**Background**

We supply robot arms to machine builders, who bolt them into their own assembly and packing cells and service them there. They ask for a table-mounted four-axis SCARA robot arm that moves parts of up to 8 kg between trays, fixtures and conveyors. We build about 400 a year. We are a small robot maker with our own machine shop. We cannot cut reducer gears, and the budget pays for one hard tool at most.

**Goals**

- Reach 700 mm with a payload of 8 kg.
- Shoulder swing at least ±120°, elbow at least ±120° at every shoulder angle, vertical stroke at least 180 mm.
- Top speeds of at least 380°/s at the shoulder, 600°/s at the elbow, 1,000 mm/s vertically and 1,700°/s in tool rotation.
- Turn tools with a moment of inertia of up to 0.1 kg m².
- Press parts home with 150 N, straight down, anywhere in reach.
- Hold the load when power fails.
- Build cost below 6,000 dollars, without the control cabinet.

**Constraints**

- Mounting: four M8 screws on a 150 × 150 mm square.
- Tools clamp on a Ø20 h7 shaft, through which a 12 mm hose must pass.
- Fifteen signal lines (30 V, 1 A) and two 6 mm air tubes run from the base to the outer arm.
- Base within 200 × 320 mm on the table, without the customer's plugs. Rigid parts no higher than 650 mm above the table.
- Mass at most 26 kg, so that two people can place it.
- Drives run from 200 V three-phase amplifiers in the customer's cabinet.
- Dry indoor use, IP20.
- Both arm joints need hard stops outside their working range.

**Design reasoning**

**What the arm has to carry**

Heights are above the mounting face. The worst pose is fully stretched. The payload's inertia about the shoulder is 8 × 0.7² = 3.9 kg m²; I estimate 3.5 more for the arm, 7.4 in all. The hanging weight tips the shoulder with about 120 N m. Pressing with 150 N gives 150 × 0.7 = 105 N m the other way, so it relieves the joint.

**Links and motor places**

I split the reach into 400 and 300 mm. With the elbow folded to 150° the quill comes to 205 mm from the shoulder.

The elbow motor could sit in the base and drive through belts. On the elbow it weighs 1.12 kg and adds 1.12 × 0.4² = 0.18 kg m², only 2% of the total. That does not pay for a belt train through the link, so the motor stands on the elbow. The shoulder motor hangs upright inside the base, which keeps the footprint small. The other two stand in a row between elbow and quill.

**Shoulder and elbow drives**

A belt stage is the cheap alternative to a strain wave reducer. On a 70 mm radius, 216 N m means 3.1 kN of belt pull, and the joint would still need a bearing. I buy hat-type strain wave units with crossed roller bearings built in: size 32 at the shoulder, size 25 at the elbow, both 50 to 1. The shoulder unit is 42 mm high.

- **Ratio.** At 6,000 rpm, 50 to 1 allows 720°/s. 80 to 1 fails at the elbow, with 450°/s. At the shoulder it would need 5,600 rpm for 420°/s, and a greased size 32 unit takes about 4,800.
- **Shoulder.** 750 W, 2.39 N m. The reducer allows 76 N m rated and 216 peak; the peak asks 216 / 50 = 4.3 N m of the motor, before losses. 216 / 7.4 = 29 rad/s² reaches 420°/s in 0.25 s.
- **Elbow.** 400 W, 1.27 N m. The reducer allows 39 and 98 N m; the peak asks 2.0 N m of the motor, before losses.
- **Screws.** Eight M5 on Ø132 hold the link. Tipping loads the worst one with at most 4 × 120 / (8 × 0.132) = 455 N.

**One shaft that lifts and turns**

A separate ball screw beside a splined shaft needs a crosshead and a second guide. A ball screw spline carries both grooves on one Ø20 shaft, leaves a Ø14 bore for the hose, and turns or lifts according to which nut is driven. IP20 lets it run without bellows. Its 413 mm are 210 of travel, 153 from nose to lift buffer, 20 for two collars and 30 for the tool end.

- **Lift.** 200 W through a 20:30 belt and a 20 mm lead. 0.64 × 1.5 × 2π / 0.02 = 300 N, about 270 after losses. Payload and quill weigh some 84 N. A 10 mm lead would stop at 667 mm/s.
- **Rotation.** 150 W through two belts, 80/18 × 48/16 = 13.3 to 1, rated 6 N m and 12 peak. One 3 mm pitch belt at that ratio needs a 240-tooth wheel, 229 mm across, wider than the arm.
- **Brakes.** The load tries to turn the screw nut with 84 × 0.02 / 2π = 0.27 N m, and the quill with as much. If only the nut were locked, the quill would screw itself down through it. So both motors have brakes. The controller also turns the screw nut along with the tool, or the quill would climb.

**Castings, plates and one mould**

Milled from solid, the inner link needs a block of 541 × 156 × 81 mm, 18 kg. At 400 a year and this cost aim, sand casting in A356 wins for base and both links, since patterns are cheap. It asks for draft, fillets and milling stock at the seats. The inner link is a shell with 4 mm walls and diagonal ribs, open downward. The outer link is a tray with 6 mm walls and crossed ribs on its floor.

The one hard tool goes to the ABS cover, the largest shape with no precision in it. Its tall rear opening has nearly upright edges, on which two mould halves would rub, so a slide forms it with 3° flanks. I estimate 17,000 dollars for the slide, or 17,000 / 1,200 = 14 a cover over three years.

Flange, nose, the three larger pulleys and nut bracket are turned from 6061 or, for the double pulley, 7075; the two motor pulleys are bought. The plates that close the base, the sheet brackets and the motor plates are laser-cut. Motor plates and idler housing slide in slots to tension their belts.

**End stops**

A peg under the inner link meets a polyurethane buffer 1.5° past ±132°. Both buffers sit on one block on the base. At the elbow, two Ø15 bosses catch a lug under the outer link at ±153°.

**Leads round two solid joints**

Motor shafts fill the centres of both reducers, so no cable can pass there. A Ø38 conduit, 680 mm long, runs from the base's top to the head, with a swivel at each end. Motor and encoder leads, user lines and air share it, and the air tubes part the motor cables from the encoder cables. In the head the leads hang in a loose coil that winds as the elbow turns.

**Assembly and service**

1. Bolt reducer and motor to the shoulder flange on the bench and lower the unit through the base's Ø120 opening.
2. Fit stop block, conduit pad with its ready-made harness, and inner link.
3. Build the elbow drive and the spline nut into the outer link, screw it on from below and cap the elbow.
4. Fit idler, nut bracket, the last two motors and the belts, then screw in the quill and close the underside.
5. Fit harness bracket, panel, cover and collars, then close the base.

The rear plate draws out 110 mm with its leads attached, for a change of encoder cells.

**Check against the brief**

- Reach 700 mm: met. Payload of 8 kg: the drives carry it; stiffness and life to be tested.
- Shoulder ±132°: met. Elbow: ±150°, but the controller bars it past 140° from 50° of shoulder swing on the same side and past 135° from 100°, where the quill would meet the conduit. ±135° is free everywhere: met.
- Stroke 26 + 184 = 210 mm, 180 asked: met.
- Speeds 420°/s, 670°/s, 1,110 mm/s and 1,875°/s: met by motor speed, at 3,500, 5,583, 4,995 and 4,167 of 6,000 rpm. The elbow's greased size 25 unit takes about 5,600, and the 600°/s asked need 5,000. Cycles at full payload to be tested.
- Tool inertia: 12 / 0.1 = 120 rad/s² at the belt's peak; to be tested.
- Pressing 150 N: the lift drive gives 270 N continuous; how far the arm yields at full reach is to be tested.
- Holding the load: both brakes to be tested.
- M8 square, Ø20 h7 shaft, 12 mm hose in a Ø14 bore: met.
- Fifteen lines and two air tubes: met.
- Base 180 × 282 mm over screws and sockets: met. Height 571 mm, quill at its upper stop: met.
- Mass: my budget was 21.5 kg and the pieces add up to about 23.5. Under 26, to be weighed.
- 200 V supply: met. IP20: to be tested with the probe.
- Hard stops outside the range: right in position, but not met, since they are too weak at full speed, as below.
- Cost: not costed; prices for all pieces at 400 a year, and the hours of assembly, must be added up against the 6,000 dollars before release. Sand castings, laser-cut plates, a single mould and brakes on two axes only serve it.

Weak spots to mend before release:

- The elbow's bosses catch a head pushed by hand or jogged; a blow at full speed would break one. Stronger bosses with buffers, and a stronger lug to meet them, must stop head and payload from 670°/s, and the drive with them; the payload alone brings ½ × 8 × 0.3² × 11.7² = 49 J. They may take some of the swing beyond ±120°.
- A shoulder buffer takes an estimated 115 J at 35 kN, once. An arm locked straight brings ½ × 7.4 × 7.33² = 199 J. The buffers must grow to take at least that, the rotor's spin and the drive's push. Thickness alone would use up more than the 12° to spare, so they must get wider too, and the peg strong enough for them.
- The 35 kN acts 22 mm beside the middle of the stop block's dowels. Without help from the screws, the rear Ø8 dowel would see 46 kN and shear. Thicker dowels, set further apart, must hold the larger buffers' force alone, and the deck round them has to be worked out for it. The stops of both joints need an impact test before release.

The model that follows doesn't have these three changes yet. All of them hold up its release, since a stop that breaks lets the arm swing into whoever stands beside it.

design.py (build123d, millimetres) builds the pieces and their assembly, and ends with product, the parts list, where each made piece names the folder of its shop programs. Its other words: bodies: what moves as one, the first standing still; joins: how the copies of a body hold; joints: a tree, each at 0 in the pose drawn; stops: copies that meet at the end of a range; couples: gears, screws, belts and cables; cables: drawn only; order: each copy with the way it comes from, and how far; show: about six seconds of the product at work; stands: false if it is held, hung or bolted down; mounted: what a wall, door or bench holds; carries: the load of its use; yearly: how many are made in a year; spec: the ratings, loads, sizes and flows of such a product; drives: what moves each axis; tools: tool points with their payload; unit: two parts of one bought reducer or screw. Part 1 of 4:

FILE: design.py
import functools
import math
from types import SimpleNamespace as Sizes

from build123d import *

# Heights are above the mounting face. Pieces of the head (all that rides on the outer link) have x from the elbow axis.


def circle_of(count, diameter, first=0.0, centre=(0, 0)):
    """Points evenly spaced on a bolt circle."""
    return [polar(diameter / 2, first + 360 * k / count, centre) for k in range(count)]


def polar(radius, angle, centre=(0, 0)):
    return centre[0] + radius * math.cos(math.radians(angle)), centre[1] + radius * math.sin(math.radians(angle))


def pairs(xs, y):
    """Points on both sides of a link's middle."""
    return [(x, side * y) for x in xs for side in (-1, 1)]


def slope(angle):
    return math.tan(math.radians(angle))


def belt(pitch, width, teeth, small, large, z):
    """A toothed belt on two pulleys: their pitch radii, their distance, and the angles at which a tooth lies on each."""
    r1, r2 = small * pitch / math.tau, large * pitch / math.tau
    span = teeth * pitch / 3
    for _ in range(30):
        a = math.asin((r1 - r2) / span)
        span = (teeth * pitch - r1 * (math.pi + 2 * a) - r2 * (math.pi - 2 * a)) / (2 * math.cos(a))
    run = span * math.cos(a)
    phase = [math.degrees(math.pi / 2 - a + pitch / 2 / r1) % (360 / small), math.degrees(math.pi / 2 - a - (pitch / 2 - run) / r2) % (360 / large)]
    return Sizes(pitch=pitch, width=width, teeth=teeth, counts=(small, large), radii=(r1, r2), span=span, lean=a, phase=phase, z=z, **HTD[pitch])


# ---- Axes
INNER, OUTER = 400, 300  # shoulder to elbow, elbow to quill
J1_RANGE, J2_RANGE, J4_RANGE = 132, 150, 360
J1_POSE = 90  # from straight ahead
LIFT_UP, LIFT_DOWN = 26, 184
RATIO = 50  # both strain wave reducers
PAYLOAD = 8

# ---- Threads, fits and casting
PITCH = {3: 0.5, 4: 0.7, 5: 0.8, 6: 1.0, 8: 1.25}
CLEAR = {3: 3.4, 4: 4.5, 5: 5.5, 6: 6.6, 8: 9}
SPOT = {4: 7.5, 5: 9.5, 6: 11}  # counterbores for socket heads
CLINCH = {3: (4.2, 6.3, 1.5), 4: (5.4, 7.9, 2)}  # self-clinching nuts: hole, body, height
FIT = 0.03  # taken off every spigot that enters an H7 seat
WIDE_FIT = 0.12  # added to seats over 100, which are milled
LEAD = 0.5  # lead-in chamfers
BREAK = 0.4  # on the castings' cut edges that a hand meets
CAST_WALL, CAST_DRAFT, CAST_FILLET, STOCK = 4, 1.5, 3, 2.5
EDGE_R = 2  # the links' rounded edges
ZERO_PIN, ZERO_H, J1_ZERO_R, J2_ZERO_R = 4, 6, 77, 60.5  # slots that line up for a gauge pin when an arm joint is at zero

# ---- Base
BASE_FRONT, BASE_H = -80, 135
BASE_REAR = 180
WAIST, SHOULDER, FOOT = 63, 84, 90  # half widths
WAIST_TOP, SHOULDER_LOW = 42, 118  # the S-curve between waist and shoulder
CORNER_R, CORNER_Z = 14, 122
FOOT_T, FOOT_R, FOOT_FLAT, FOOT_LEDGE = 15, 5, 66.5, 2  # the foot's top is milled outward of FOOT_FLAT
DECK_Z, FLOOR_Z, RIB_R = 128, 4, 5  # inside of the base
WINDOW_D, WINDOW_Z = 70, 70  # a cast wall behind the front plate braces the flanks against the arm's swing; the core's print passes its window
FOOT_BOLTS = [(x, y) for x in (-75, 75) for y in (-65, 85)]  # 150 x 150 robot mounting pattern, M8
FOOT_BOLT_L, WASHER_8, SPRING_WASHER_8 = 30, (8.4, 16, 1.6), (8.1, 14.8, 2)  # ISO 7089, DIN 127
TABLE = round(FOOT_BOLT_L - FOOT_T - WASHER_8[2] - SPRING_WASHER_8[2], 1)  # the mounting face lies so far over the tips of the foot bolts, which are at z = 0
FOOT_DOWELS, DOWEL_D = [(-80, 10), (80, 10)], 6
PLATE_T, PLATE_LOW = 2, 0.5
PLATE_SCREWS = [(-74, 125), (-60.5, 63), (-57.5, 5.5), (0, 5.5), (57.5, 5.5), (60.5, 63), (74, 125)]  # x, z
PLATE_THREAD = 11
PEG_R, PEG_W, PEG_Z = 95, 12, 143  # the shoulder's stop peg
PEG_L, OVERRUN = 36, 1.5  # its length across the link; degrees from the range's end to the buffer
STOP_FILLET = 2  # at the roots of the peg and the elbow's bosses, whose flanks are milled
# Each buffer has a steel face that spreads the peg's blow. Crushed by 12 it takes some 115 J at 35 kN, once: the most that the inner link brings
# at full speed with the payload, since the head swings on about the elbow and is braked by its own drive
BUFFER, BUFFER_M, BUFFER_STUD, BUFFER_Z = (28, 20, 21), 8, 12, 11  # wide, high, thick
BUFFER_SEATS = [(polar(PEG_L / 2 + BUFFER[2], a + side * 90, polar(PEG_R, a)), a + side * 90) for side in (-1, 1) for a in [side * (J1_RANGE + OVERRUN) - J1_POSE]]
BLOCK_SEAT_W, BLOCK_REAR, BLOCK_H, BLOCK_GRIP, BLOCK_ROWS = 30, 128, 21, 13, (94, 118)  # one stop block stands between both buffers
BLOCK_SCREWS, BLOCK_PINS, BLOCK_PIN_D, BLOCK_PIN_L = [(x, y) for x in (-20, 20) for y in BLOCK_ROWS], [(0, y) for y in BLOCK_ROWS], 8, 28
BLOCK_PIN_HOLE = 8.05  # the dowels are pressed into the deck; the block slips over them, and lifts off for a change of buffers
DECK_RIB_Z, DECK_RIB_Y = 121, (86, 126)  # a rib from wall to wall takes the block's screws and dowels
PAD_Y, PAD, PAD_T, PAD_R = 156, (78, 48), 10, 6  # conduit pad, so far back that the link clears the fitting with a buffer crushed flat
PAD_SCREWS = pairs((-33, 33), 18)
DECK_HOLE, DECK_HOLE_X = (53, 38), 7.5  # passes the tie plate and the harness's sockets
BUNDLE, TIE, TIE_LAND, TIE_SLOT = 24, (4.8, 1.3), 16, (3.5, 7)  # the harness's leads, and the ties that hold them to a plate at each end
TIE_PLATE_T, TIE_PLATE_W, TIE_PLATE_END, TIE_PLATE_LOW, TIE_PLATE_SCREWS, BASE_TIES = 2, 22, 30, 100, pairs((25,), 5), (108, 120)
GLAND_M, GLAND_PITCH, GLAND_BORE = 32, 1.5, 26  # M32 x 1.5 conduit fittings
POWER_AT, SIGNAL_AT, POWER_M, SIGNAL_M = (27, 57), (-27, 57), 32, 25  # rear plate: x, z
BASE_DSUB, BASE_AIR, AIR_M = (-32, 88), [(24, 88), (48, 88)], 14
PANEL_PLAY, SOCKET_FLAT = 0.4, 1  # of threaded barrels in their holes; the flat that keeps a socket from turning
DSUB_CUT, DSUB_SCREWS, DSUB_HOLE = (30.5, 12.5), 33.3, 3.2  # IEC 60807 cut-out for a DA-15 D-sub
SHELF_T, SHELF_Z, SHELF_TOP, SHELF_FRONT, SHELF_W = 2, 14, 33, 80, 100  # board shelf
SHELF_SCREWS = [(-40, 26), (40, 26)]
BASE_EARTH, EARTH_Z, EARTH_SPOT = (0, 50), 9, 12  # earth screw on a bare spot face of the floor's rib
HOLDER_AT, HOLDER_SCREWS = (32, 136), [(0, -32), (0, 32)]
BOARD_T, BOARD_POST, BOARD_EDGE = 1.6, 8, 4  # both boards stand on self-clinching standoffs
ENCODER_BOARD, ENCODER_BOARD_AT = (60, 66), (-18, 116)
BRAKE_BOARD, BRAKE_BOARD_Z = (56, 50), 432

# ---- Bought units, catalogue sizes; z runs from the mounting face into the unit
J1_GEAR = Sizes(size=32, outer=142, spline=110, teeth=81.3, spline_w=14, ring_w=24.4, flange_t=3.6, hat=114, race=58.3, roller=3.8, m=5,
                spline_holes=circle_of(16, 100, 11.25), ring_holes=circle_of(12, 132), seals=(86, 118), hub=30)
J2_GEAR = Sizes(size=25, outer=110, spline=85, teeth=63.5, spline_w=10, ring_w=20.7, flange_t=3.3, hat=88, race=44.8, roller=3, m=4,
                spline_holes=circle_of(16, 77, 11.25), ring_holes=circle_of(12, 102, 15), seals=(67, 91), hub=24)
CORD, GROOVE_DEEP, GROOVE_W = 1.5, 1.15, 2.1  # O-rings, squeezed 23%
UP, DOWN, AHEAD, BACK, NEAR, FAR = [0, 0, 1], [0, 0, -1], [1, 0, 0], [-1, 0, 0], [0, -1, 0], [0, 1, 0]
SEAT_T = 16  # from a motor's face to its circular spline
J1_MOTOR = Sizes(frame=80, flange=8, body=76, brake=0, encoder=21, pilot=70, holes=circle_of(4, 90, 45), m=6, shaft=19, long=35, key=(6, 20), end=(5, 12), boots=(AHEAD, AHEAD), seal=74)
J2_MOTOR = Sizes(frame=60, flange=6.5, body=72, brake=0, encoder=20, pilot=50, holes=circle_of(4, 70, 45), m=5, shaft=14, long=30, key=(5, 16), end=(5, 12), boots=(UP, UP), seal=54)
J3_MOTOR = Sizes(frame=60, flange=6.5, body=54, brake=30, encoder=20, pilot=50, holes=circle_of(4, 70, 45), m=5, shaft=14, long=30, key=(5, 16), end=(5, 12), boots=(BACK, BACK, UP))
J4_MOTOR = Sizes(frame=40, flange=5, body=62, brake=32, encoder=20, pilot=30, holes=circle_of(2, 46, 45), m=4, shaft=8, long=25, key=(2, 16), end=(3, 8), boots=(UP, DOWN, UP))
PILOT_H, SHAFT_STEP, KEY_END = 3, 3.5, 3  # motor pilots; the shaft's shoulder; from its end to the key
WASHER_D, WASHER_T = 28, 3  # end washers
NUT_D, NUT_BODY, NUT_FLANGE, NUT_PROUD, NUT_FLANGE_T, NUT_RING_L = 39, 48, 64, 3, 6, 21  # ball screw spline 2020
SCREW_NUT_L, SPLINE_NUT_L = 45, 59
NUT_HOLES, SCREW_NUT_TAPS, SPLINE_NUT_TAPS = circle_of(6, 56, 30), circle_of(4, 31, 45), circle_of(4, 30, 45)
# ISO 13050 H-type teeth: a pulley's groove has a round root, flared flanks and rounded tips
HTD = {3: dict(back=0.8, land=0.38, deep=1.28, root=0.9, flare=12, tip=0.3, tooth=[(0.35, 1.15), (0.82, 0.6), (1.0, 0)]),
       5: dict(back=1.17, land=0.57, deep=2.16, root=1.56, flare=6, tip=0.48, tooth=[(0.6, 1.94), (1.42, 1.05), (1.65, 0)])}

# ---- Shoulder flange
FLANGE_D, FLANGE_TOP, FLANGE_SEAT = 162, 145, 4.5
FLANGE_SCREWS = circle_of(16, 150, 11.25)
FLANGE_SPIGOT, J1_SPLINE_Z = 120, 134.5
FLANGE_PIN, FLANGE_PIN_D, FLANGE_PIN_L = (0, 75), 4, 12  # clocks the flange on the base
J1_MOTOR_Z = J1_SPLINE_Z - SEAT_T
J1_SPLINE_SEAT = J1_MOTOR_Z + 5.5
J1_OUT_Z = J1_SPLINE_Z + J1_GEAR.spline_w + J1_GEAR.ring_w + J1_GEAR.flange_t
MOTOR_THREAD = 10

# ---- Inner link
LINK_LOW, LINK_TOP, LINK_R = 157, 213, (78, 63)  # radii at the lower edge
LINK_BEVEL, BEVEL_RUN = (14, 4), (45, 75, 340, 375)  # the eased top edges: wide, deep; where they begin, are full, and run out
SHOULDER_SCREWS = [p for k, p in enumerate(J1_GEAR.ring_holes) if k % 3]
SHOULDER_SEAT = 193
LINK_CEILING, LINK_RIB, HUB_ROOM = 208, 3.5, 110
LINK_RIBS = [((70, 0), (PEG_R, 0)), ((PEG_R, 0), (160, 70)), ((160, 70), (262, -66)), ((262, -66), (352, 42))]
STOP_R, STOP_D, STOP_TOP, LUG_W = 79, 15, 224, 11  # the elbow's stop bosses, and the width of the outer link's lug that meets them
ELBOW_OVERRUN, STOP_PAD_W, STOP_PAD_Z = 3, 24, 199  # degrees from the range's end to the boss; a pad under each boss runs into the elbow's hub
STOP_ANGLE = J2_RANGE + ELBOW_OVERRUN + math.degrees(math.asin((STOP_D + LUG_W) / 2 / STOP_R))
STOPS = [polar(STOP_R, side * STOP_ANGLE, (INNER, 0)) for side in (-1, 1)]
J2_SPLINE_Z = 228.5
J2_OUT_Z = J2_SPLINE_Z - J2_GEAR.spline_w - J2_GEAR.ring_w - J2_GEAR.flange_t
ELBOW_ROOM, ELBOW_SEAT, CAP_BORE = 112, 182, 72  # under the elbow
CAP_HOLLOW, CAP_CIRCLE = 62, 83
CAP_D, CAP_T, CAP_SPIGOT, CAP_SCREWS, CAP_THREAD = 91, 3, 7, circle_of(4, CAP_CIRCLE), 7
CAP_JACKS = circle_of(2, CAP_CIRCLE, 45)  # two M4 screws in these threads push the cap off its seat
CAP_SEAL, CAP_GROOVE_Z = 69, 2.5  # O-ring bore; from the flange to its groove

# ---- Outer link
TRAY_LOW, COVER_LOW, TRAY_R, TRAY_DRAFT = 231, 282, (65.5, 56.5), 2.5  # radii at the cover's lower edge
TRAY_RIM, SKIRT_PLAY = 287, 0.4  # the rim is milled to a spigot, which the cover's skirt goes over
TRAY_WALL, TRAY_RIB, TRAY_RIB_TOP = 6, 5, 251  # crossed ribs keep the open tray from twisting
BOSS_LOW, LUG_END = 219, 82
LUG_FLANK_X, LUG_FLANK_Z, LUG_ROOT_D = 72, 228, 12  # the lug's flanks are milled so far in and up, and run out in a round
LUG_FLANKS = pairs((LUG_FLANK_X,), (LUG_W + LUG_ROOT_D) / 2)
TRAY_FLOOR, J2_PAD_D, NUT_BOSS_D = 236, 94, 68
J2_MOTOR_Z = J2_SPLINE_Z + SEAT_T
J2_SPLINE_SEAT = J2_MOTOR_Z - 4.5
SPLINE_FACE = 261  # the spline nut's pulley face
NUT_BOSS_Z = SPLINE_FACE - NUT_PROUD - NUT_FLANGE_T
POST_Y, POST_D, POST_THREAD = 41, 11, 10  # posts for plates and brackets
ACCESSORY_HOLES = pairs((145, 165), 28)  # M4 for the user's camera or valves

# ---- Belt drives
J3_BELT = belt(5, 10, 75, 20, 30, 286.5)
J4_FAST = belt(3, 9, 133, 18, 80, 258.5)
J4_SLOW = belt(5, 12, 65, 16, 48, 272)
J3_X, IDLER_X = OUTER - J3_BELT.span, OUTER - J4_SLOW.span
J4_X = IDLER_X - J4_FAST.span
TAKE_UP, SLACK = 2, 8  # a drive slides so far out to tension its belt, and a motor so far in that the belt passes its pulley's flange
MOTOR_PLATE_T, MOTOR_PLATE_W, PILOT_PLAY, PULL_HOLE = 5, 94, 0.5, 5
J3_POSTS, J3_PLATE_X, STANDOFF_L = pairs((-25, 15), POST_Y), (-40, 34), 20
J4_POSTS, J4_PLATE_X, J4_POST_Z, J4_LAND = pairs((-16, 16), POST_Y), (-31, 25), 273, (52, 99)
J3_PLATE_Z = TRAY_RIM + STANDOFF_L
J3_MOTOR_Z, J4_MOTOR_Z = J3_PLATE_Z + MOTOR_PLATE_T, J4_POST_Z + MOTOR_PLATE_T
IDLER_PAD_Z, IDLER_WINDOW = 238, (28, 22)
HOUSING, HOUSING_T, HOUSING_D, HOUSING_R, HOUSING_LIP, LIP_BORE = (42, 94), 7, 40, 6, 1.3, 27
HOUSING_SCREWS, HOUSING_EYES = pairs((-13, 13), POST_Y), pairs((0,), POST_Y)
BEARING, SPACER_T = (12, 32, 10), 2  # 6201
OUTER_SPACER, INNER_SPACER = (LIP_BORE, 31.8), (12.2, 17)  # between the two bearings' rings: bore, outside
IDLER_STEP_Z = IDLER_PAD_Z + 2 * BEARING[2] + SPACER_T
IDLER_COLLAR, IDLER_TAIL, CLIP_GROOVE = (17, 2), 3, (11.5, 1.1)
WHEEL_Z, WHEEL_HOLLOW, PINION_Z = (253, 264.5), 66, (265, 279)
SCREW_FACE = 294  # the screw nut's pulley face
SPLINE_HOLLOW = 64
PULLEY_HUB, PULLEY_PILOT, PULLEY_WEB, PULLEY_BORE = (45, 42), 2, 6, 21  # hubs of spline and screw pulley
BELL_FOOT, BELL_FOOT_T, BELL_D, BELL_ROOM, BELL_DECK_T, BELL_SPIGOT, BELL_SPIGOT_H = 108, 10, 82, 68, 18, (86, 80), 2  # screw nut bracket
BELL_SCREWS = [polar(48.5, a) for a in (-115, -70, 0, 70, 115)]
BELL_WINDOW, BELL_WINDOW_TOP = 54, 298  # the belt's way out
BELT_ROOM, BELT_ROOM_Z = 85.5, 262  # the bracket's posts are milled clear of the slow belt
BELL_RELIEF = 17  # round the cover's screw bosses
BELL_DECK_Z = SCREW_FACE + NUT_PROUD + NUT_FLANGE_T
DOME_D, DOME_BORE, DOME_HOLE, DOME_T = 54, 41, 22, 4  # it shuts the spinning nut in, and carries the lift's buffer
BELL_SEAT_Z, DOME_Z = SCREW_FACE + NUT_PROUD + NUT_RING_L + 0.5, SCREW_FACE + SCREW_NUT_L + 1

# ---- Quill and nose
QUILL_D, QUILL_BORE, QUILL_LOW, QUILL_TOP, QUILL_LEAD = 20, 14, 132, 545, 20  # tool end 20 h7
QUILL_GROOVES_FROM, BALL_R, BALL_PATH = 173, 1.7, 10.7
COLLAR_D, COLLAR_T, COLLAR_SLIT, COLLAR_SCREW_X, COLLAR_SEAT, LOW_COLLAR_Z = 38, 10, 1.5, -14.5, 3.5, 162
SNAP_WIRE, SNAP_RECESS, SNAP_DEEP = 2, 22.2, 4  # DIN 7993 A20 snap rings in grooves of the quill, each hooped in a recess of its collar
NOSE_D, NOSE_STEP, NOSE_LOW = (58, 50), 214, 198
NOSE_BORE, NOSE_FLOOR, NOSE_HOLE, NOSE_RIM, NOSE_RIM_T = 44, 3, 22, 64, 2
BOTTOM_Z = 230  # the milled land under the outer link
BOTTOM_T, BOTTOM_REAR, BOTTOM_R, BOTTOM_CORNER = 3, 205, 45, 6
BOTTOM_SCREWS = pairs((OUTER,), 40) + pairs((212,), 22)

# ---- Cover
COVER_R, COVER_TOP, COVER_WALL, COVER_DRAFT = (68, 59), 473, 3, 0.6
BAND_TOP, COVER_STEP, STEP_RUN = 315, 10, (69, 91)
STEP_BLEND, LEDGE_BLEND, TURRET_BLEND = 20, 3, 8
ROOF_X, ROOF_R, ROOF_EDGE = 108, 380, 3
COVER_FILLET = COVER_WALL / 2  # in the inside corners of roof, ledge and turret
TURRET_D, TURRET_Z, TURRET_TAPER, NECK_D, NECK_TOP = 56, 458, 3.5, 51, 474
NECK_BORE = 41  # passes the stop collar, which sinks into the turret
RECESS_W, RECESS_Z, RECESS_IN, RECESS_X, RECESS_ANGLE = 6.2, 290, 6.5, 121, 36
REAR_OPENING, NOTCH_R = 30, 22.5
SLIDE_DRAFT = 3  # the opening's flanks open toward the rear, for the mould's slide
REAR_LUGS, REAR_LUG_W, SKIRT_GAP = pairs((-56,), 22), 7.5, 35  # a screw holds each of the cover's rear wings
COVER_HOLE, LUG_SLOT = 3.6, 4.4  # ISO 273 coarse for M3; the lugs' holes are slots along the link, since the moulding's length scatters
SWIVEL_X, LAMP_X, LAMP_M, LAMP_D = -17, 57, 12, 14

# ---- User panel and harness bracket
PANEL_T, PANEL_X, PANEL_W, PANEL_TOP, PANEL_EDGE_X, PANEL_EDGE_LOW = 1.5, -44, 58, 468, -57, 292
PANEL_HOLE, PANEL_HOLES_X, PANEL_HOLES_Z = 3, -53, (328, 388, 448)
PANEL_FOOT_X, PANEL_FOOT_W, PANEL_FEET = -60.5, 34, pairs((-56,), 10)
PANEL_DSUB, PANEL_AIR, PANEL_BUTTON, BUTTON_M = (0, 367), [(-12, 349), (12, 349)], (-16, 431), 12  # y, z
BRACKET_T, BRACKET_TOP, BRACKET_W, BRACKET_LEG_X, BRACKET_LIP_Z = 3, 468.5, 60, 72, 444
BRACKET_FOOT_X, BRACKET_FOOT_W, BRACKET_FLARE, BRACKET_FEET = 43, 96, (305, 335), pairs((50,), POST_Y)
LIP_SCREWS, HEAD_EARTH = [(-16, 452), (16, 452)], (-8, 352)  # y, z
STAY_Y, STAY_END = 42, 11  # the stay braces the bracket against the panel: its web's inner face, its flanges' ends
STAY_LOWER, STAY_UPPER = [(-33, 420), (-5, 358), (45, 358), (62, 337)], [(-30, 442), (40, 398), (62, 367)]  # x, z of its edges
STAY_SCREWS, STAY_PANEL_SCREW = [(18, 344), (18, 360)], (18, 431)  # y, z
# Under the swivel the greased leads hang free in a coil, 500 long from the elbow's bend to the first tie, which winds up and opens as the elbow
# turns. Even if all went into twist, that would be 185 degrees a metre with J2 at 90, and 345 at the swivel's stops
HEAD_TIES, HEAD_TIE_Z = (16, 30), 377  # x of the ties at the coil's end
COIL_CENTRES, COIL_RADII, COIL_TOP = ((23, -3), (8, -18), (HEAD_TIES[0], -5)), (32, 35), 429  # from its top to its end; its middle swings clear of bracket and stay
COIL_START, COIL_SWEEP, COIL_ENTRY = 135, 765, 38  # degrees: clockwise from above; the leads' slant halfway from the swivel to the coil
COIL_LAY = -290  # the leads lie round each other, so that all are equally long

# ---- Conduit
CONDUIT_D, CONDUIT_Z = 38, 507
ELBOW_D, ELBOW_R, ELBOW_NECK, SWIVEL_FLANGE = 32, 27, 4, (40, 4.5)
# The conduit is 680 long between its grips: it keeps slack with the elbow folded in front of the robot, and bends of about three diameters or more in
CONDUIT_RISE = [((0, 210, 313), (0, 0.55, 0.85)), ((34, 243, 419), (0.55, -0.05, 0.85))]  # places and ways, from the base
CONDUIT_CROWN = [((110, 204, 488), (0.7, -0.65, 0.35)), ((223, 56, CONDUIT_Z), (0.7, -0.7, 0))]
CONDUIT_HEADING = -5  # of the elbow, which the conduit has dragged round
SWIVEL_RANGE = 172  # each way from the middle, between the stops inside each swivel, which keep the leads from winding up
BASE_SWIVEL_MIDDLE = -70
GRIP_D, GRIP_L, GRIP_DEEP = 46, 29, 22  # the fittings' ribbed nuts
LANE_R, LANE_FIRST, LANE_STEP = 9, 0, 40  # nine leads lie in a ring round the brake lead and the earth


def side_point(radii, length, x, inset=0.0):
    """The point at x on a link's straight flank, or so far inside it, and the flank's outward angle."""
    lean = math.asin((radii[0] - radii[1]) / length)
    return (x, (radii[0] - inset - x * math.sin(lean)) / math.cos(lean)), 90 - math.degrees(lean)


def shifted(points, dx, dy=0.0):
    return [(x + dx, y + dy) for x, y in points]


def corners(board):
    """A board's four screw holes."""
    return pairs((BOARD_EDGE - board[0] / 2, board[0] / 2 - BOARD_EDGE), board[1] / 2 - BOARD_EDGE)


def seal_groove_sizes(bore):
    """The inner and outer diameter of an O-ring's groove in a face."""
    return bore - 0.6, bore - 0.6 + 2 * GROOVE_W


def dsub_screws(at):
    return [(at[0] + side * DSUB_SCREWS / 2, at[1]) for side in (-1, 1)]


def tip_diameter(drive, which):
    return 2 * (drive.radii[which] - drive.land)


def groove_points(drive, which):
    """Half of a pulley's groove that lies on the x axis: the centres of root and tip, and the ends of root, flank and tip."""
    r, along, across = tip_diameter(drive, which) / 2, Vector(polar(1, drive.flare)), Vector(polar(1, drive.flare + 90))
    root = Vector(r - drive.deep + drive.root, 0)
    beside = root + across * (drive.root + drive.tip)
    flank = math.sqrt(beside.dot(along) ** 2 + (r - drive.tip) ** 2 - beside.length ** 2) - beside.dot(along)
    tip = beside + along * flank
    return root, tip, [root + across * drive.root, tip - across * drive.tip, tip.normalized() * r]


FLANK, FLANK_ANGLE = side_point(COVER_R, OUTER, RECESS_X, RECESS_IN)
RECESSES = [((x, side * y), side * a) for (x, y), a in ((FLANK, FLANK_ANGLE), (polar(COVER_R[1] - RECESS_IN, RECESS_ANGLE, (OUTER, 0)), RECESS_ANGLE)) for side in (-1, 1)]
COVER_SCREWS, COVER_THREAD = [p for p, _ in RECESSES] + REAR_LUGS, 8.5
RIM_POSTS = PANEL_FEET + BRACKET_FEET + shifted(J3_POSTS, J3_X)
RIB_XS = (BRACKET_FEET[0][0], J4_X + J4_POSTS[-1][0], J3_X + J3_POSTS[-1][0])  # the tray's ribs cross from post to post
FRONT = Plane.XZ  # x, z; its heights are -y
SIDE = Plane.YZ  # y, z; its heights are x


# ================================================================ Features

def disc(d, z0, z1, at=((0, 0),), plane=Plane.XY, mode=Mode.ADD):
    """Cylinders between two heights over a plane."""
    with Locations(*[plane.location * Location((x, y, (z0 + z1) / 2)) for x, y in at]):
        Cylinder(d / 2, abs(z1 - z0), mode=mode)


def holes(d, z0, z1, at=((0, 0),), plane=Plane.XY):
    disc(d, z0, z1, at, plane, Mode.SUBTRACT)


def drilled_depth(m, thread):
    return thread + 3 * PITCH[m]


def tapped(m, z, thread, at, plane=Plane.XY):
    """Blind tapped holes from the face at z; thread is their depth, negative downward."""
    holes(m, z, z + thread, at, plane)
    holes(m - PITCH[m], z, z + math.copysign(drilled_depth(m, abs(thread)), thread), at, plane)


def turned(outline, x=0.0, mode=Mode.ADD):
    """An outline of (diameter, z) revolved about an upright axis."""
    with BuildSketch(Plane.XZ) as section:
        with BuildLine():
            Polyline([(x + d / 2, z) for d, z in outline], close=True)
        make_face()
    revolve(section.sketch, Axis((x, 0, 0), (0, 0, 1)), mode=mode)


def seat(d, mouth, floor, x=0.0):
    """A bored seat with its lead-in."""
    way = math.copysign(LEAD, floor - mouth)
    turned([(0, mouth), (d + 2 * LEAD, mouth), (d, mouth + way), (d, floor), (0, floor)], x, Mode.SUBTRACT)


def broken_mouths(d, mouth, way, at):
    """Breaks the edges of upright holes, which run that way from the mouth."""
    post(d - 2 * BREAK, mouth + way * 2 * BREAK, mouth, at, 45, Mode.SUBTRACT)


def level(piece, z):
    """A piece's edges that lie flat at that height."""
    return piece.edges().filter_by(lambda e: all(abs((e @ t).Z - z) < 0.01 for t in (0, 0.3, 0.6, 1)))


def seal_groove(bore, face, way):
    inner, outer = seal_groove_sizes(bore)
    turned([(inner, face), (outer, face), (outer, face + way * GROOVE_DEEP), (inner, face + way * GROOVE_DEEP)], mode=Mode.SUBTRACT)


def link_outline(radii, length, z, inset=0.0):
    """Two round ends joined by their tangents."""
    r0, r1 = radii[0] - inset, radii[1] - inset
    angle = math.degrees(math.acos((r0 - r1) / length))
    with BuildSketch(Plane.XY.offset(z)) as outline:
        with BuildLine():
            rear = ThreePointArc(polar(r0, angle), (-r0, 0), polar(r0, -angle))
            front = ThreePointArc(polar(r1, -angle, (length, 0)), (length + r1, 0), polar(r1, angle, (length, 0)))
            Line(rear @ 1, front @ 0)
            Line(front @ 1, rear @ 0)
        make_face()
    return outline.sketch


def post(d, top, root, at, draft=CAST_DRAFT, mode=Mode.ADD):
    """Drafted round bosses, d across at their free end."""
    for x, y in at:
        turned_at = Plane((x, y, root), z_dir=(0, 0, top - root))
        with Locations(turned_at):
            Cone(d / 2 + abs(top - root) * slope(draft), d / 2, abs(top - root), align=(Align.CENTER, Align.CENTER, Align.MIN), mode=mode)


def bent(points, t, plane):
    """The section of a bent sheet along its middle line; the inside radius is one thickness."""
    with BuildSketch(plane) as section:
        with BuildLine():
            FilletPolyline(points, radius=1.5 * t)
            offset(amount=t / 2, side=Side.BOTH, kind=Kind.INTERSECTION)
        make_face()
        for end, before in ((points[0], points[1]), (points[-1], points[-2])):
            way = (Vector(end) - Vector(before)).normalized()
            with Locations(Vector(end) + way * t):
                Rectangle(2 * t, 2 * t, mode=Mode.SUBTRACT)
    return section.sketch


def slots(points, inward):
    """Tensioning slots for the M4 screws of a piece that slides toward the quill to slacken its belt."""
    with BuildSketch() as sketch:
        with Locations(*shifted(points, (TAKE_UP - inward) / 2)):
            SlotCenterToCenter(TAKE_UP + inward, CLEAR[4])
    return sketch.sketch


def zero_slot(radius, angle, z0, z1, centre=(0, 0)):
    """A round-bottomed slot in a rim, for the gauge pin."""
    with BuildSketch(Plane.XY.offset(z0)) as slot:
        SlotCenterPoint(polar(radius + ZERO_PIN, angle, centre), polar(radius, angle, centre), ZERO_PIN)
    extrude(slot.sketch, z1 - z0, dir=(0, 0, 1), mode=Mode.SUBTRACT)


def toothed(drive, which, z0, z1, flip=1):
    """A pulley's toothed disc."""
    (root, _, (foot, shoulder, crest)), count = groove_points(drive, which), drive.counts[which]
    with BuildLine() as pitch:
        RadiusArc(foot, (root.X - drive.root, 0), -drive.root)
        Line(foot, shoulder)
        RadiusArc(shoulder, crest, -drive.tip)
        mirror(about=Plane.XZ)
        RadiusArc(crest, Vector(crest.X, -crest.Y).rotate(Axis.Z, 360 / count), -crest.length)
    with BuildSketch(Plane.XY.offset(z0)) as section:
        make_face([edge.moved(place) for place in PolarLocations(0, count, flip * drive.phase[which]) for edge in pitch.edges()])
    extrude(section.sketch, z1 - z0, dir=(0, 0, 1))


def dee(wide, high, corner=2):
    """A D-sub's outline, with flanks at 10 degrees and its long side up."""
    with BuildSketch() as outline:
        Trapezoid(wide + 2 * corner * (slope(50) - 1), high, 80, rotation=180)
        fillet(outline.vertices(), corner)
    return outline.sketch


def dsub_cut(at):
    """The cut-out, run into its two screw holes."""
    with BuildSketch() as cut:
        with Locations(at):
            add(dee(*DSUB_CUT))
            SlotCenterToCenter(DSUB_SCREWS, DSUB_HOLE)
    return cut.sketch


def tie_slots(points, turn=0):
    """A slot each side of the land that a tie goes round."""
    with BuildSketch() as sketch:
        with Locations(*[Location(point, turn) for point in points]):
            with GridLocations(TIE_LAND + TIE_SLOT[0], 0, 2, 1):
                RectangleRounded(*TIE_SLOT, 1)
    return sketch.sketch


# ================================================================ Base

def base_flank(low, inset=0.0):
    """The right flank from the height low up through the S-curve, as edges in x, z."""
    half, rise = (SHOULDER - WAIST) / 2, (SHOULDER_LOW - WAIST_TOP) / 2
    r = (half ** 2 + rise ** 2) / (2 * half)
    turn = math.degrees(math.asin(rise / r))
    with BuildLine() as flank:
        Line((WAIST - inset, low), (WAIST - inset, WAIST_TOP))
        CenterArc((WAIST + r, WAIST_TOP), r + inset, 180, -turn)
        CenterArc((SHOULDER - r, SHOULDER_LOW), r - inset, -turn, turn)
    return flank.edges()


DECK_EDGE = SHOULDER - CORNER_R + math.sqrt(CORNER_R ** 2 - (BASE_H - CORNER_Z) ** 2)


def base_section(under, over=((0, BASE_H),)):
    """The base's outline in x, z: under runs from the middle to the waist, over from the deck's edge to the middle."""
    with BuildSketch() as section:
        with BuildLine():
            Polyline(under)
            add(base_flank(under[-1][1]))
            Line((SHOULDER, SHOULDER_LOW), (SHOULDER, CORNER_Z))
            RadiusArc((SHOULDER, CORNER_Z), (DECK_EDGE, BASE_H), -CORNER_R)
            Polyline((DECK_EDGE, BASE_H), *over, under[0])
        make_face()
        mirror(about=Plane.YZ)
    return section.sketch


def base_room():
    """The cored room in x, z, with a rib behind each plate screw."""
    with BuildSketch() as room:
        with BuildLine():
            add(base_flank(FLOOR_Z, CAST_WALL))
            Polyline((SHOULDER - CAST_WALL, SHOULDER_LOW), (SHOULDER - CAST_WALL, DECK_Z), (0, DECK_Z), (0, FLOOR_Z), (WAIST - CAST_WALL, FLOOR_Z))
        make_face()
        mirror(about=Plane.YZ)
        with Locations(*PLATE_SCREWS):
            Circle(RIB_R, mode=Mode.SUBTRACT)
        offset(amount=-CAST_FILLET)
        offset(amount=CAST_FILLET)
    return room.sketch


def base_hollow():
    """The cored room, open at the rear, and the window in its front wall."""
    wall = BASE_FRONT + CAST_WALL
    with BuildPart() as hollow:
        with BuildSketch(FRONT.offset(-wall)):
            add(base_room())
        extrude(amount=BASE_REAR + STOCK - wall, dir=FAR)
        fillet(hollow.faces().sort_by(Axis.Y)[0].edges(), CAST_FILLET)
        disc(WINDOW_D, -wall, STOCK - BASE_FRONT, [(0, WINDOW_Z)], FRONT)
    return hollow.part


def deck_rib():
    (front, rear), deep = DECK_RIB_Y, DECK_Z - DECK_RIB_Z
    with BuildPart() as rib:
        with BuildSketch(SIDE):
            Polygon((front, DECK_RIB_Z), (rear, DECK_RIB_Z), (rear + deep, DECK_Z), (front - deep, DECK_Z), align=None)
        extrude(amount=SHOULDER - CAST_WALL + 1, both=True)
    return rib.part


def base_outline():
    ledge = FOOT_T + FOOT_LEDGE
    return base_section([(0, 0), (FOOT, 0), (FOOT, FOOT_T), (FOOT_FLAT, FOOT_T), (FOOT_FLAT, ledge), (WAIST, ledge + CAST_FILLET)])


def make_base():
    with BuildPart() as base:
        with BuildSketch(FRONT.offset(-BASE_FRONT)):
            add(base_outline())
        extrude(amount=BASE_FRONT - BASE_REAR, dir=FRONT.z_dir)
        fillet(base.edges().filter_by(Axis.Z).filter_by(lambda e: abs(e.center().X) > SHOULDER + 1), FOOT_R)
        ends = [e for face in base.faces().filter_by(Plane.XZ) for e in face.outer_wire().edges() if e.center().Z > FOOT_T + 0.1]
        chamfer(ends + level(base, 0) + level(base, FOOT_T).filter_by(lambda e: abs(e.center().X) > FOOT_FLAT + 1), BREAK)
        add(base_hollow(), mode=Mode.SUBTRACT)
        add(deck_rib())
        seat(FLANGE_SPIGOT + WIDE_FIT, BASE_H, DECK_Z - 1)
        with BuildSketch(Plane.XY.offset(DECK_Z - 1)):
            with Locations((DECK_HOLE_X, PAD_Y)):
                SlotOverall(*DECK_HOLE)
        extrude(amount=BASE_H, mode=Mode.SUBTRACT)
        holes(4, BASE_H, DECK_Z - 3, FLANGE_SCREWS + shifted(PAD_SCREWS, 0, PAD_Y))
        holes(FLANGE_PIN_D, BASE_H, DECK_Z - 1, [FLANGE_PIN])
        holes(EARTH_SPOT, EARTH_Z, EARTH_Z + RIB_R, [BASE_EARTH])
        holes(4, 0, EARTH_Z, [BASE_EARTH])
        holes(4 - PITCH[4], BASE_H, SHOULDER_LOW - 2, FLANGE_SCREWS)
        holes(6, BASE_H, DECK_RIB_Z, BLOCK_SCREWS)
        holes(BLOCK_PIN_D, BASE_H, DECK_RIB_Z, BLOCK_PINS)
        holes(CLEAR[8], 0, FOOT_T, FOOT_BOLTS)
        holes(DOWEL_D, 0, FOOT_T, FOOT_DOWELS)
        tapped(4, -BASE_FRONT, -PLATE_THREAD, PLATE_SCREWS, FRONT)
        tapped(4, -BASE_REAR, PLATE_THREAD, PLATE_SCREWS, FRONT)
    return base.part


def plate_outline():
    with BuildSketch() as plate:
        add(base_section([(0, PLATE_LOW), (WAIST, PLATE_LOW)]))
        with Locations(*PLATE_SCREWS):
            Circle(CLEAR[4] / 2, mode=Mode.SUBTRACT)
    return plate.sketch


def make_front_plate():
    with BuildPart() as plate:
        extrude(plate_outline(), PLATE_T, dir=(0, 0, 1))
    return plate.part


def socket_hole(m, at):
    """A round hole with a flat at its bottom."""
    with BuildSketch() as hole:
        with Locations(at):
            Circle((m + PANEL_PLAY) / 2)
        with Locations((at[0], at[1] - (m + PANEL_PLAY) / 2)):
            Rectangle(m, 2 * SOCKET_FLAT, mode=Mode.SUBTRACT)
    return hole.sketch


def make_rear_plate():
    with BuildPart() as plate:
        with BuildSketch():
            add(plate_outline())
            add([dsub_cut(BASE_DSUB), socket_hole(POWER_M, POWER_AT), socket_hole(SIGNAL_M, SIGNAL_AT)], mode=Mode.SUBTRACT)
        extrude(amount=PLATE_T, dir=(0, 0, 1))
        holes(AIR_M + PANEL_PLAY, 0, PLATE_T, BASE_AIR)
        holes(CLEAR[4], 0, PLATE_T, SHELF_SCREWS)
    return plate.part


HOLDER_NUTS = shifted(HOLDER_SCREWS, *HOLDER_AT)
SHELF_HOLES = shifted(corners(ENCODER_BOARD), *ENCODER_BOARD_AT) + HOLDER_NUTS


def make_board_shelf():
    y, z = BASE_REAR - SHELF_T / 2, SHELF_Z + SHELF_T / 2
    with BuildPart() as shelf:
        extrude(bent([(SHELF_FRONT, z), (y, z), (y, SHELF_TOP)], SHELF_T, SIDE), SHELF_W / 2, both=True)
        holes(CLINCH[3][0], SHELF_Z, SHELF_Z + SHELF_T, SHELF_HOLES)
        holes(CLINCH[4][0], -BASE_REAR, SHELF_T - BASE_REAR, SHELF_SCREWS, FRONT)
    return shelf.part


def make_conduit_pad():
    with BuildPart() as pad:
        with BuildSketch():
            RectangleRounded(*PAD, PAD_R)
        extrude(amount=PAD_T)
        holes(GLAND_M, 0, PAD_T)
        holes(CLEAR[4], 0, PAD_T, PAD_SCREWS)
        holes(SPOT[4], PAD_T - FLANGE_SEAT, PAD_T, PAD_SCREWS)
        holes(4, 0, PAD_T, TIE_PLATE_SCREWS)
    return pad.part


def make_tie_plate():
    x, z = (BUNDLE + TIE_PLATE_T) / 2, BASE_H - TIE_PLATE_T / 2
    with BuildPart() as plate:
        extrude(bent([(x, TIE_PLATE_LOW), (x, z), (TIE_PLATE_END, z)], TIE_PLATE_T, FRONT), TIE_PLATE_W / 2, both=True)
        extrude(SIDE * tie_slots([(0, z) for z in BASE_TIES]), BUNDLE, mode=Mode.SUBTRACT)
        holes(CLEAR[4], BASE_H - TIE_PLATE_T, BASE_H, TIE_PLATE_SCREWS)
    return plate.part


def block_outline():
    """A hexagon, whose two slanted front sides are the buffers' seats."""
    middle, way = BUFFER_SEATS[1]
    inner, outer = (polar(BLOCK_SEAT_W / 2, way + turn, middle) for turn in (90, -90))
    half = [inner, outer, (outer[0] + (BLOCK_REAR - outer[1]) / slope(way), BLOCK_REAR)]
    with BuildSketch() as outline:
        Polygon(*half, *[(-x, y) for x, y in half[::-1]], align=None)
        fillet(outline.vertices(), 1)
    return outline.sketch


def buffer_seat(middle, way):
    """On the stop block: z points at the peg, x lies level."""
    return Plane((*middle, BUFFER_Z), x_dir=polar(1, way + 90), z_dir=polar(-1, way))


def make_stop_block():
    with BuildPart() as block:
        extrude(block_outline(), BLOCK_H, dir=UP)
        holes(CLEAR[6], 0, BLOCK_H, BLOCK_SCREWS)
        holes(SPOT[6], BLOCK_GRIP, BLOCK_H, BLOCK_SCREWS)
        holes(BLOCK_PIN_HOLE, 0, BLOCK_H, BLOCK_PINS)
        for place in BUFFER_SEATS:
            tapped(BUFFER_M, 0, -BUFFER_STUD - 1, [(0, 0)], buffer_seat(*place))
    return block.part


def make_shoulder_flange():
    spigot, low = FLANGE_SPIGOT - FIT, J1_MOTOR_Z
    with BuildPart() as flange:
        turned([(0, low), (spigot - 2, low), (spigot, low + 1), (spigot, BASE_H), (FLANGE_D, BASE_H),
                (FLANGE_D, FLANGE_TOP - LEAD), (FLANGE_D - 2 * LEAD, FLANGE_TOP), (0, FLANGE_TOP)])
        seat(J1_GEAR.spline, FLANGE_TOP, J1_SPLINE_Z)
        seat(J1_MOTOR.pilot, low, J1_SPLINE_Z)
        holes(CLEAR[4], BASE_H, FLANGE_TOP, FLANGE_SCREWS)
        holes(SPOT[4], FLANGE_TOP - FLANGE_SEAT, FLANGE_TOP, FLANGE_SCREWS)
        holes(FLANGE_PIN_D, BASE_H, FLANGE_TOP, [FLANGE_PIN])
        zero_slot(J1_ZERO_R, 90 - J1_POSE, FLANGE_TOP - ZERO_H, FLANGE_TOP)
        holes(CLEAR[5], low, J1_SPLINE_Z, J1_GEAR.spline_holes)
        holes(SPOT[5], low, J1_SPLINE_SEAT, J1_GEAR.spline_holes)
        tapped(J1_MOTOR.m, low, MOTOR_THREAD, J1_MOTOR.holes)
        seal_groove(J1_MOTOR.seal, low, 1)
    return flange.part


def make_end_washer():
    with BuildPart() as washer:
        turned([(CLEAR[5], 0), (WASHER_D, 0), (WASHER_D, WASHER_T - LEAD), (WASHER_D - 2 * LEAD, WASHER_T), (CLEAR[5], WASHER_T)])
    return washer.part


# ================================================================ Inner link

def link_pockets(stock=0.0):
    """The pockets between the ribs, open downward."""
    with BuildSketch() as plan:
        add(link_outline(LINK_R, INNER, 0, CAST_WALL))
        Circle(LINK_R[0] + 1, mode=Mode.SUBTRACT)
        with Locations((INNER, 0)):
            Circle(LINK_R[1] + 1, mode=Mode.SUBTRACT)
        with Locations((PEG_R, 0)):
            SlotOverall(PEG_L + 2 * STOCK + 1, PEG_W + 2 * STOCK + 1, rotation=90, mode=Mode.SUBTRACT)
        for a, b in LINK_RIBS:
            SlotCenterPoint((Vector(a) + Vector(b)) / 2, b, LINK_RIB, mode=Mode.SUBTRACT)
        offset(amount=-6)
        offset(amount=6 + stock * slope(CAST_DRAFT))
    with BuildPart() as pockets:
        for face in plan.faces():
            extrude(face.moved(Location((0, 0, LINK_LOW - stock))), LINK_CEILING - LINK_LOW + stock, dir=(0, 0, 1), taper=CAST_DRAFT)
        fillet(pockets.edges().group_by(Axis.Z)[-1], CAST_FILLET + 1)
        for x, y in STOPS:
            with BuildSketch(Plane.XY.offset(STOP_PAD_Z)):
                SlotCenterPoint((x + STOP_PAD_W / 2, y), (x, y), STOP_PAD_W)
            extrude(amount=LINK_TOP - STOP_PAD_Z, taper=-15, mode=Mode.SUBTRACT)
    return pockets.part


def peg_outline(z, stock=0.0):
    with BuildSketch(Plane.XY.offset(z)) as peg:
        with Locations((PEG_R, 0)):
            SlotOverall(PEG_L + 2 * stock, PEG_W + 2 * stock, rotation=90)
    return peg.sketch


@functools.cache
def inner_link_body(stock=0.0):
    """The ribbed shell, without its stops and the seats of its two joints; the stock is on its lower edge."""
    low, high, (wide, deep) = LINK_LOW - stock, LINK_TOP - LINK_LOW, LINK_BEVEL
    with BuildPart() as link:
        extrude(link_outline(LINK_R, INNER, low, -stock * slope(CAST_DRAFT)), LINK_TOP - low, dir=(0, 0, 1), taper=CAST_DRAFT)
        fillet(link.edges().group_by(Axis.Z)[-1], EDGE_R)
        for side in (-1, 1):
            for x, lift in zip(BEVEL_RUN, (deep + 1, 0, 0, deep + 1)):
                y, z = side_point(LINK_R, INNER, x, high * slope(CAST_DRAFT))[0][1], LINK_TOP + lift
                with BuildSketch(SIDE.offset(x)):
                    with BuildLine():
                        Polyline((side * (y - 1.5 * wide), z + deep / 2), (side * (y + wide / 2), z - 1.5 * deep), (side * (y + wide / 2), z + deep / 2), close=True)
                    make_face()
            loft(ruled=True, mode=Mode.SUBTRACT)
        add(link_pockets(stock), mode=Mode.SUBTRACT)
        post(HUB_ROOM, LINK_CEILING, low, [(0, 0)], mode=Mode.SUBTRACT)
    return link.part


def make_inner_link():
    with BuildPart() as link:
        add(inner_link_body())
        chamfer(level(link, LINK_LOW), BREAK)
        extrude(peg_outline(LINK_LOW), LINK_LOW - PEG_Z, dir=DOWN)
        fillet(link.edges(Select.LAST).filter_by_position(Axis.Z, LINK_LOW - 0.1, LINK_LOW + 0.1), STOP_FILLET)
        disc(STOP_D, LINK_TOP, STOP_TOP, STOPS)
        fillet(link.edges(Select.LAST).filter_by_position(Axis.Z, LINK_TOP - 0.1, LINK_TOP + 0.1), STOP_FILLET)
        chamfer(level(link, PEG_Z) + level(link, STOP_TOP), BREAK)
        seat(J1_GEAR.outer + WIDE_FIT, LINK_LOW, J1_OUT_Z)
        holes(CLEAR[5], J1_OUT_Z, LINK_TOP, SHOULDER_SCREWS)
        holes(SPOT[5], SHOULDER_SEAT, LINK_TOP, SHOULDER_SCREWS)
        broken_mouths(SPOT[5], LINK_TOP, -1, SHOULDER_SCREWS)
        seat(J2_GEAR.outer + WIDE_FIT, LINK_TOP, J2_OUT_Z, INNER)
        seat(ELBOW_ROOM, LINK_LOW, ELBOW_SEAT, INNER)
        seat(CAP_BORE, ELBOW_SEAT, J2_OUT_Z, INNER)
        holes(CLEAR[4], ELBOW_SEAT, J2_OUT_Z, shifted(J2_GEAR.ring_holes, INNER))
        tapped(3, ELBOW_SEAT, CAP_THREAD, shifted(CAP_SCREWS, INNER))
        zero_slot(J1_ZERO_R, 90, LINK_LOW, LINK_LOW + ZERO_H)
        zero_slot(J2_ZERO_R, 90, LINK_TOP - ZERO_H, LINK_TOP, (INNER, 0))
    return link.part


def make_elbow_cap():
    spigot, groove = CAP_BORE - 2 * FIT, CAP_BORE - 2 * GROOVE_DEEP
    with BuildPart() as cap:
        turned([(0, -CAP_T), (CAP_D, -CAP_T), (CAP_D, 0), (spigot, 0), (spigot, CAP_GROOVE_Z), (groove, CAP_GROOVE_Z), (groove, CAP_GROOVE_Z + GROOVE_W),
                (spigot, CAP_GROOVE_Z + GROOVE_W), (spigot, CAP_SPIGOT - 1), (spigot - 1, CAP_SPIGOT), (CAP_HOLLOW, CAP_SPIGOT), (CAP_HOLLOW, 0), (0, 0)])
        holes(CLEAR[3], -CAP_T, 0, CAP_SCREWS)
        holes(4, -CAP_T, 0, CAP_JACKS)
    return cap.part


# ================================================================ Outer link

def tray_outline(z, inset=0.0):
    return link_outline(TRAY_R, OUTER, z, inset + (COVER_LOW - z) * slope(TRAY_DRAFT))


def spigot_outline(z, stock=0.0):
    return link_outline(COVER_R, OUTER, z, COVER_WALL + SKIRT_PLAY - stock)

def wall_post(at, d, top, way):
    """A drafted post with a web that ties it to the wall, which lies that way."""
    d += 2 * (top - TRAY_LOW) * slope(CAST_DRAFT)
    with BuildSketch(Plane.XY.offset(TRAY_LOW)) as plan:
        SlotCenterPoint(polar(12, way, at), at, d)
    return Solid.extrude_taper(plan.sketch.faces()[0], (0, 0, top - TRAY_LOW), CAST_DRAFT)


@functools.cache
def outer_link_room(stock=0.0):
    """The cored inside, round its posts, pads and ribs."""
    rim = TRAY_RIM + stock
    posts = [(p, POST_D, rim, math.copysign(90, p[1])) for p in BRACKET_FEET + shifted(J3_POSTS, J3_X)]
    posts += [(p, POST_D, J4_POST_Z + STOCK, math.copysign(90, p[1])) for p in shifted(J4_POSTS, J4_X)]
    posts += [(p, 9, rim, way) for p, way in RECESSES]
    posts += [((x + OUTER, y), 14, rim, math.degrees(math.atan2(y, x))) for x, y in BELL_SCREWS]
    with BuildPart() as room:
        extrude(tray_outline(rim, TRAY_WALL), rim - TRAY_FLOOR, dir=(0, 0, -1), taper=TRAY_DRAFT)
        fillet(room.edges().group_by(Axis.Z)[0], CAST_FILLET)
        with BuildSketch(Plane.XY.offset(TRAY_LOW)):
            with Locations((IDLER_X, 0)):
                RectangleRounded(HOUSING[0] - 1, HOUSING[1] - 1, HOUSING_R)
        extrude(amount=IDLER_PAD_Z + stock - TRAY_LOW, taper=5, mode=Mode.SUBTRACT)
        add([wall_post(*p) for p in posts], mode=Mode.SUBTRACT)
        with BuildSketch(Plane.XY.offset(rim)):  # one pad takes the screws of the panel and of the cover's wings
            x, y = REAR_LUGS[1]
            with Locations((x + POST_D / 2 - 1, 0)):
                RectangleRounded(30, 2 * y + POST_D, POST_D / 2, align=(Align.MAX, Align.CENTER))
        extrude(amount=TRAY_LOW - rim, taper=-1, mode=Mode.SUBTRACT)
        post(J2_PAD_D, J2_MOTOR_Z + stock, TRAY_LOW, [(0, 0)], 10, Mode.SUBTRACT)
        post(NUT_BOSS_D, NUT_BOSS_Z + stock, TRAY_LOW, [(OUTER, 0)], 3, Mode.SUBTRACT)
        for x0, x1 in zip(RIB_XS, RIB_XS[1:]):
            for side in (-1, 1):
                with BuildSketch(Plane.XY.offset(TRAY_LOW)):
                    SlotCenterPoint(((x0 + x1) / 2, 0), (x1, side * POST_Y), TRAY_RIB + 1.4)
                extrude(amount=TRAY_RIB_TOP - TRAY_LOW, taper=2, mode=Mode.SUBTRACT)
    return room.part


def boss_diameter(z):
    return 2 * (TRAY_R[0] - (COVER_LOW - z) * slope(TRAY_DRAFT) - 0.2)


def boss_blend():
    """The round between the elbow's boss and the tray's underside, which runs out toward both flanks."""
    r, low = boss_diameter(TRAY_LOW) / 2, TRAY_LOW - CAST_FILLET
    with BuildPart() as blend:
        with BuildSketch(Plane.XZ):
            with BuildLine():
                Polyline((r + CAST_FILLET, TRAY_LOW), (r - 1, TRAY_LOW), (r - 1, low), (boss_diameter(low) / 2, low))
                RadiusArc((boss_diameter(low) / 2, low), (r + CAST_FILLET, TRAY_LOW), CAST_FILLET + 0.2)
            make_face()
        revolve(axis=Axis.Z)
        extrude(tray_outline(TRAY_LOW, EDGE_R), CAST_FILLET, dir=DOWN, taper=15, mode=Mode.INTERSECT)
    return blend.part


def outer_link_casting(stock=0.0):
    """The tray; with stock, as it leaves the sand."""
    rim = TRAY_RIM + stock
    with BuildPart() as tray:
        extrude(tray_outline(rim), rim - TRAY_LOW, dir=(0, 0, -1), taper=TRAY_DRAFT)
        fillet(tray.edges().group_by(Axis.Z)[0], EDGE_R)
        if stock:
            extrude(spigot_outline(rim, stock), rim - COVER_LOW, dir=(0, 0, -1), taper=TRAY_DRAFT)
        post(boss_diameter(BOSS_LOW - stock), BOSS_LOW - stock, TRAY_LOW + EDGE_R, [(0, 0)], TRAY_DRAFT)
        add(boss_blend())
        with BuildSketch(Plane.XY.offset(TRAY_LOW)):
            with Locations((LUG_END - 15, 0)):
                RectangleRounded(30, LUG_W + 2 * STOCK, 2)
        extrude(amount=BOSS_LOW - stock - TRAY_LOW, taper=TRAY_DRAFT)
        extrude(bottom_outline(TRAY_LOW), TRAY_LOW - BOTTOM_Z + stock, dir=(0, 0, -1), taper=TRAY_DRAFT)
        add(outer_link_room(stock), mode=Mode.SUBTRACT)
    return tray.part


def bottom_outline(z):
    with BuildSketch(Plane.XY.offset(z)) as plate:
        with BuildLine():
            r, rear = BOTTOM_R, BOTTOM_REAR
            FilletPolyline((OUTER, r), (rear, r), (rear, -r), (OUTER, -r), radius=BOTTOM_CORNER)
            ThreePointArc((OUTER, -r), (OUTER + r, 0), (OUTER, r))
        make_face()
    return plate.sketch


def lug_flanks():
    with BuildSketch(Plane.XY.offset(BOSS_LOW)) as flanks:
        for x, y in LUG_FLANKS:
            SlotCenterPoint((LUG_END, y), (x, y), LUG_ROOT_D)
    return flanks.sketch


def make_outer_link():
    with BuildPart() as link:
        add(outer_link_casting())
        with BuildSketch(Plane.XY.offset(COVER_LOW - SKIRT_PLAY)):
            add(link_outline(COVER_R, OUTER, 0))
            add(spigot_outline(0), mode=Mode.SUBTRACT)
        extrude(amount=TRAY_RIM, dir=(0, 0, 1), mode=Mode.SUBTRACT)
        extrude(lug_flanks(), LUG_FLANK_Z - BOSS_LOW, mode=Mode.SUBTRACT)
        chamfer(level(link, BOSS_LOW), BREAK)
        zero_slot(J2_ZERO_R, 90, BOSS_LOW, BOSS_LOW + ZERO_H)
        with Locations((J4_X, 0, J4_POST_Z)):
            Box(*J4_LAND, STOCK, align=(Align.CENTER, Align.CENTER, Align.MIN), mode=Mode.SUBTRACT)
        seat(J2_GEAR.spline, BOSS_LOW, J2_SPLINE_Z)
        seat(J2_MOTOR.pilot, J2_MOTOR_Z, J2_SPLINE_Z)
        holes(CLEAR[4], J2_SPLINE_Z, J2_MOTOR_Z, J2_GEAR.spline_holes)
        holes(SPOT[4], J2_SPLINE_SEAT, J2_MOTOR_Z, J2_GEAR.spline_holes)
        tapped(J2_MOTOR.m, J2_MOTOR_Z, -MOTOR_THREAD, J2_MOTOR.holes)
        seal_groove(J2_MOTOR.seal, J2_MOTOR_Z, -1)
        seat(NUT_BODY, NUT_BOSS_Z, BOTTOM_Z, OUTER)
        holes(NOSE_RIM + 0.2, BOTTOM_Z, BOTTOM_Z + NOSE_RIM_T, [(OUTER, 0)])
        tapped(4, NUT_BOSS_Z, -POST_THREAD, shifted(NUT_HOLES, OUTER))
        holes(BELL_SPIGOT[0], TRAY_RIM, TRAY_RIM - BELL_SPIGOT_H - 1, [(OUTER, 0)])
        holes(BELT_ROOM, TRAY_RIM, BELT_ROOM_Z, [(OUTER, 0)])
        tapped(5, TRAY_RIM, -POST_THREAD - 2, shifted(BELL_SCREWS, OUTER))
        tapped(4, TRAY_RIM, -POST_THREAD, RIM_POSTS)
        tapped(4, J4_POST_Z, -POST_THREAD, shifted(J4_POSTS, J4_X))
        tapped(3, TRAY_RIM, -COVER_THREAD, COVER_SCREWS)
        holes(4, BOTTOM_Z, IDLER_PAD_Z, shifted(HOUSING_SCREWS, IDLER_X) + ACCESSORY_HOLES)
        broken_mouths(4, TRAY_LOW, 1, ACCESSORY_HOLES)
        holes(3, BOTTOM_Z, IDLER_PAD_Z, BOTTOM_SCREWS)
        with BuildSketch(Plane.XY.offset(BOTTOM_Z)):
            with Locations((IDLER_X, 0)):
                SlotOverall(*IDLER_WINDOW)
        extrude(amount=IDLER_PAD_Z - BOTTOM_Z, mode=Mode.SUBTRACT)
    return link.part


def make_bottom_plate():
    with BuildPart() as plate:
        extrude(bottom_outline(0), BOTTOM_T, dir=(0, 0, 1))
        holes(NOSE_D[0] + 0.5, 0, BOTTOM_T, [(OUTER, 0)])
        holes(CLEAR[3], 0, BOTTOM_T, BOTTOM_SCREWS)
    return plate.part


def make_nose():
    top, floor = BOTTOM_Z + NOSE_RIM_T, NOSE_LOW + NOSE_FLOOR
    with BuildPart() as nose:
        turned([(NOSE_HOLE, NOSE_LOW), (NOSE_D[1] - 2, NOSE_LOW), (NOSE_D[1], NOSE_LOW + 1), (NOSE_D[1], NOSE_STEP), (NOSE_D[0] - 2, NOSE_STEP), (NOSE_D[0], NOSE_STEP + 1),
                (NOSE_D[0], BOTTOM_Z), (NOSE_RIM, BOTTOM_Z), (NOSE_RIM, top), (NOSE_BORE, top), (NOSE_BORE, floor), (NOSE_HOLE, floor)])
    return nose.part


# ================================================================ Quill drives

def make_screw_nut_bracket():
    foot, top, spigot = TRAY_RIM + BELL_FOOT_T, BELL_DECK_Z + BELL_DECK_T, BELL_SPIGOT[0] - FIT
    low = TRAY_RIM - BELL_SPIGOT_H
    with BuildPart() as bell:
        turned([(BELL_SPIGOT[1], low), (spigot - 2 * LEAD, low), (spigot, low + LEAD), (spigot, TRAY_RIM), (BELL_FOOT, TRAY_RIM), (BELL_FOOT, foot), (BELL_D, foot),
                (BELL_D, top - 1), (BELL_D - 2, top), (DOME_D, top), (DOME_D, DOME_Z + DOME_T - 1), (DOME_D - 2, DOME_Z + DOME_T), (DOME_HOLE, DOME_Z + DOME_T), (DOME_HOLE, DOME_Z),
                (DOME_BORE, DOME_Z), (DOME_BORE, BELL_DECK_Z), (BELL_ROOM, BELL_DECK_Z), (BELL_ROOM, TRAY_RIM), (BELL_SPIGOT[1], TRAY_RIM)])
        seat(NUT_BODY, BELL_DECK_Z, BELL_SEAT_Z)
        with Locations((0, 0, low)):
            Box(BELL_FOOT, BELL_WINDOW, BELL_WINDOW_TOP - low, align=(Align.MAX, Align.CENTER, Align.MIN), mode=Mode.SUBTRACT)
        holes(CLEAR[5], TRAY_RIM, foot, BELL_SCREWS)
        holes(BELL_RELIEF, TRAY_RIM, foot, shifted(COVER_SCREWS[2:4], -OUTER))
        tapped(4, BELL_DECK_Z, POST_THREAD, NUT_HOLES)
    return bell.part


def pulley_faces(drive, face):
    """From a nut's pulley face to the near and the far side of the teeth."""
    middle = abs(drive.z - face)
    return middle - drive.width / 2 - 1, middle + drive.width / 2 + 1


def nut_pulley(drive, face, hub, hollow, taps, flip):
    """A pulley that is piloted on a nut's end; z runs away from the nut."""
    near, far = pulley_faces(drive, face)
    with BuildPart() as pulley:
        disc(hub, -PULLEY_PILOT, near)
        toothed(drive, 1, near, far, flip)
        holes(hollow, PULLEY_WEB, far)
        holes(PULLEY_BORE, 0, PULLEY_WEB)
        seat(NUT_D, -PULLEY_PILOT, 0)
        holes(CLEAR[4], 0, PULLEY_WEB, taps)
    return pulley.part


def make_spline_pulley():
    return nut_pulley(J4_SLOW, SPLINE_FACE, PULLEY_HUB[0], SPLINE_HOLLOW, SPLINE_NUT_TAPS, 1)
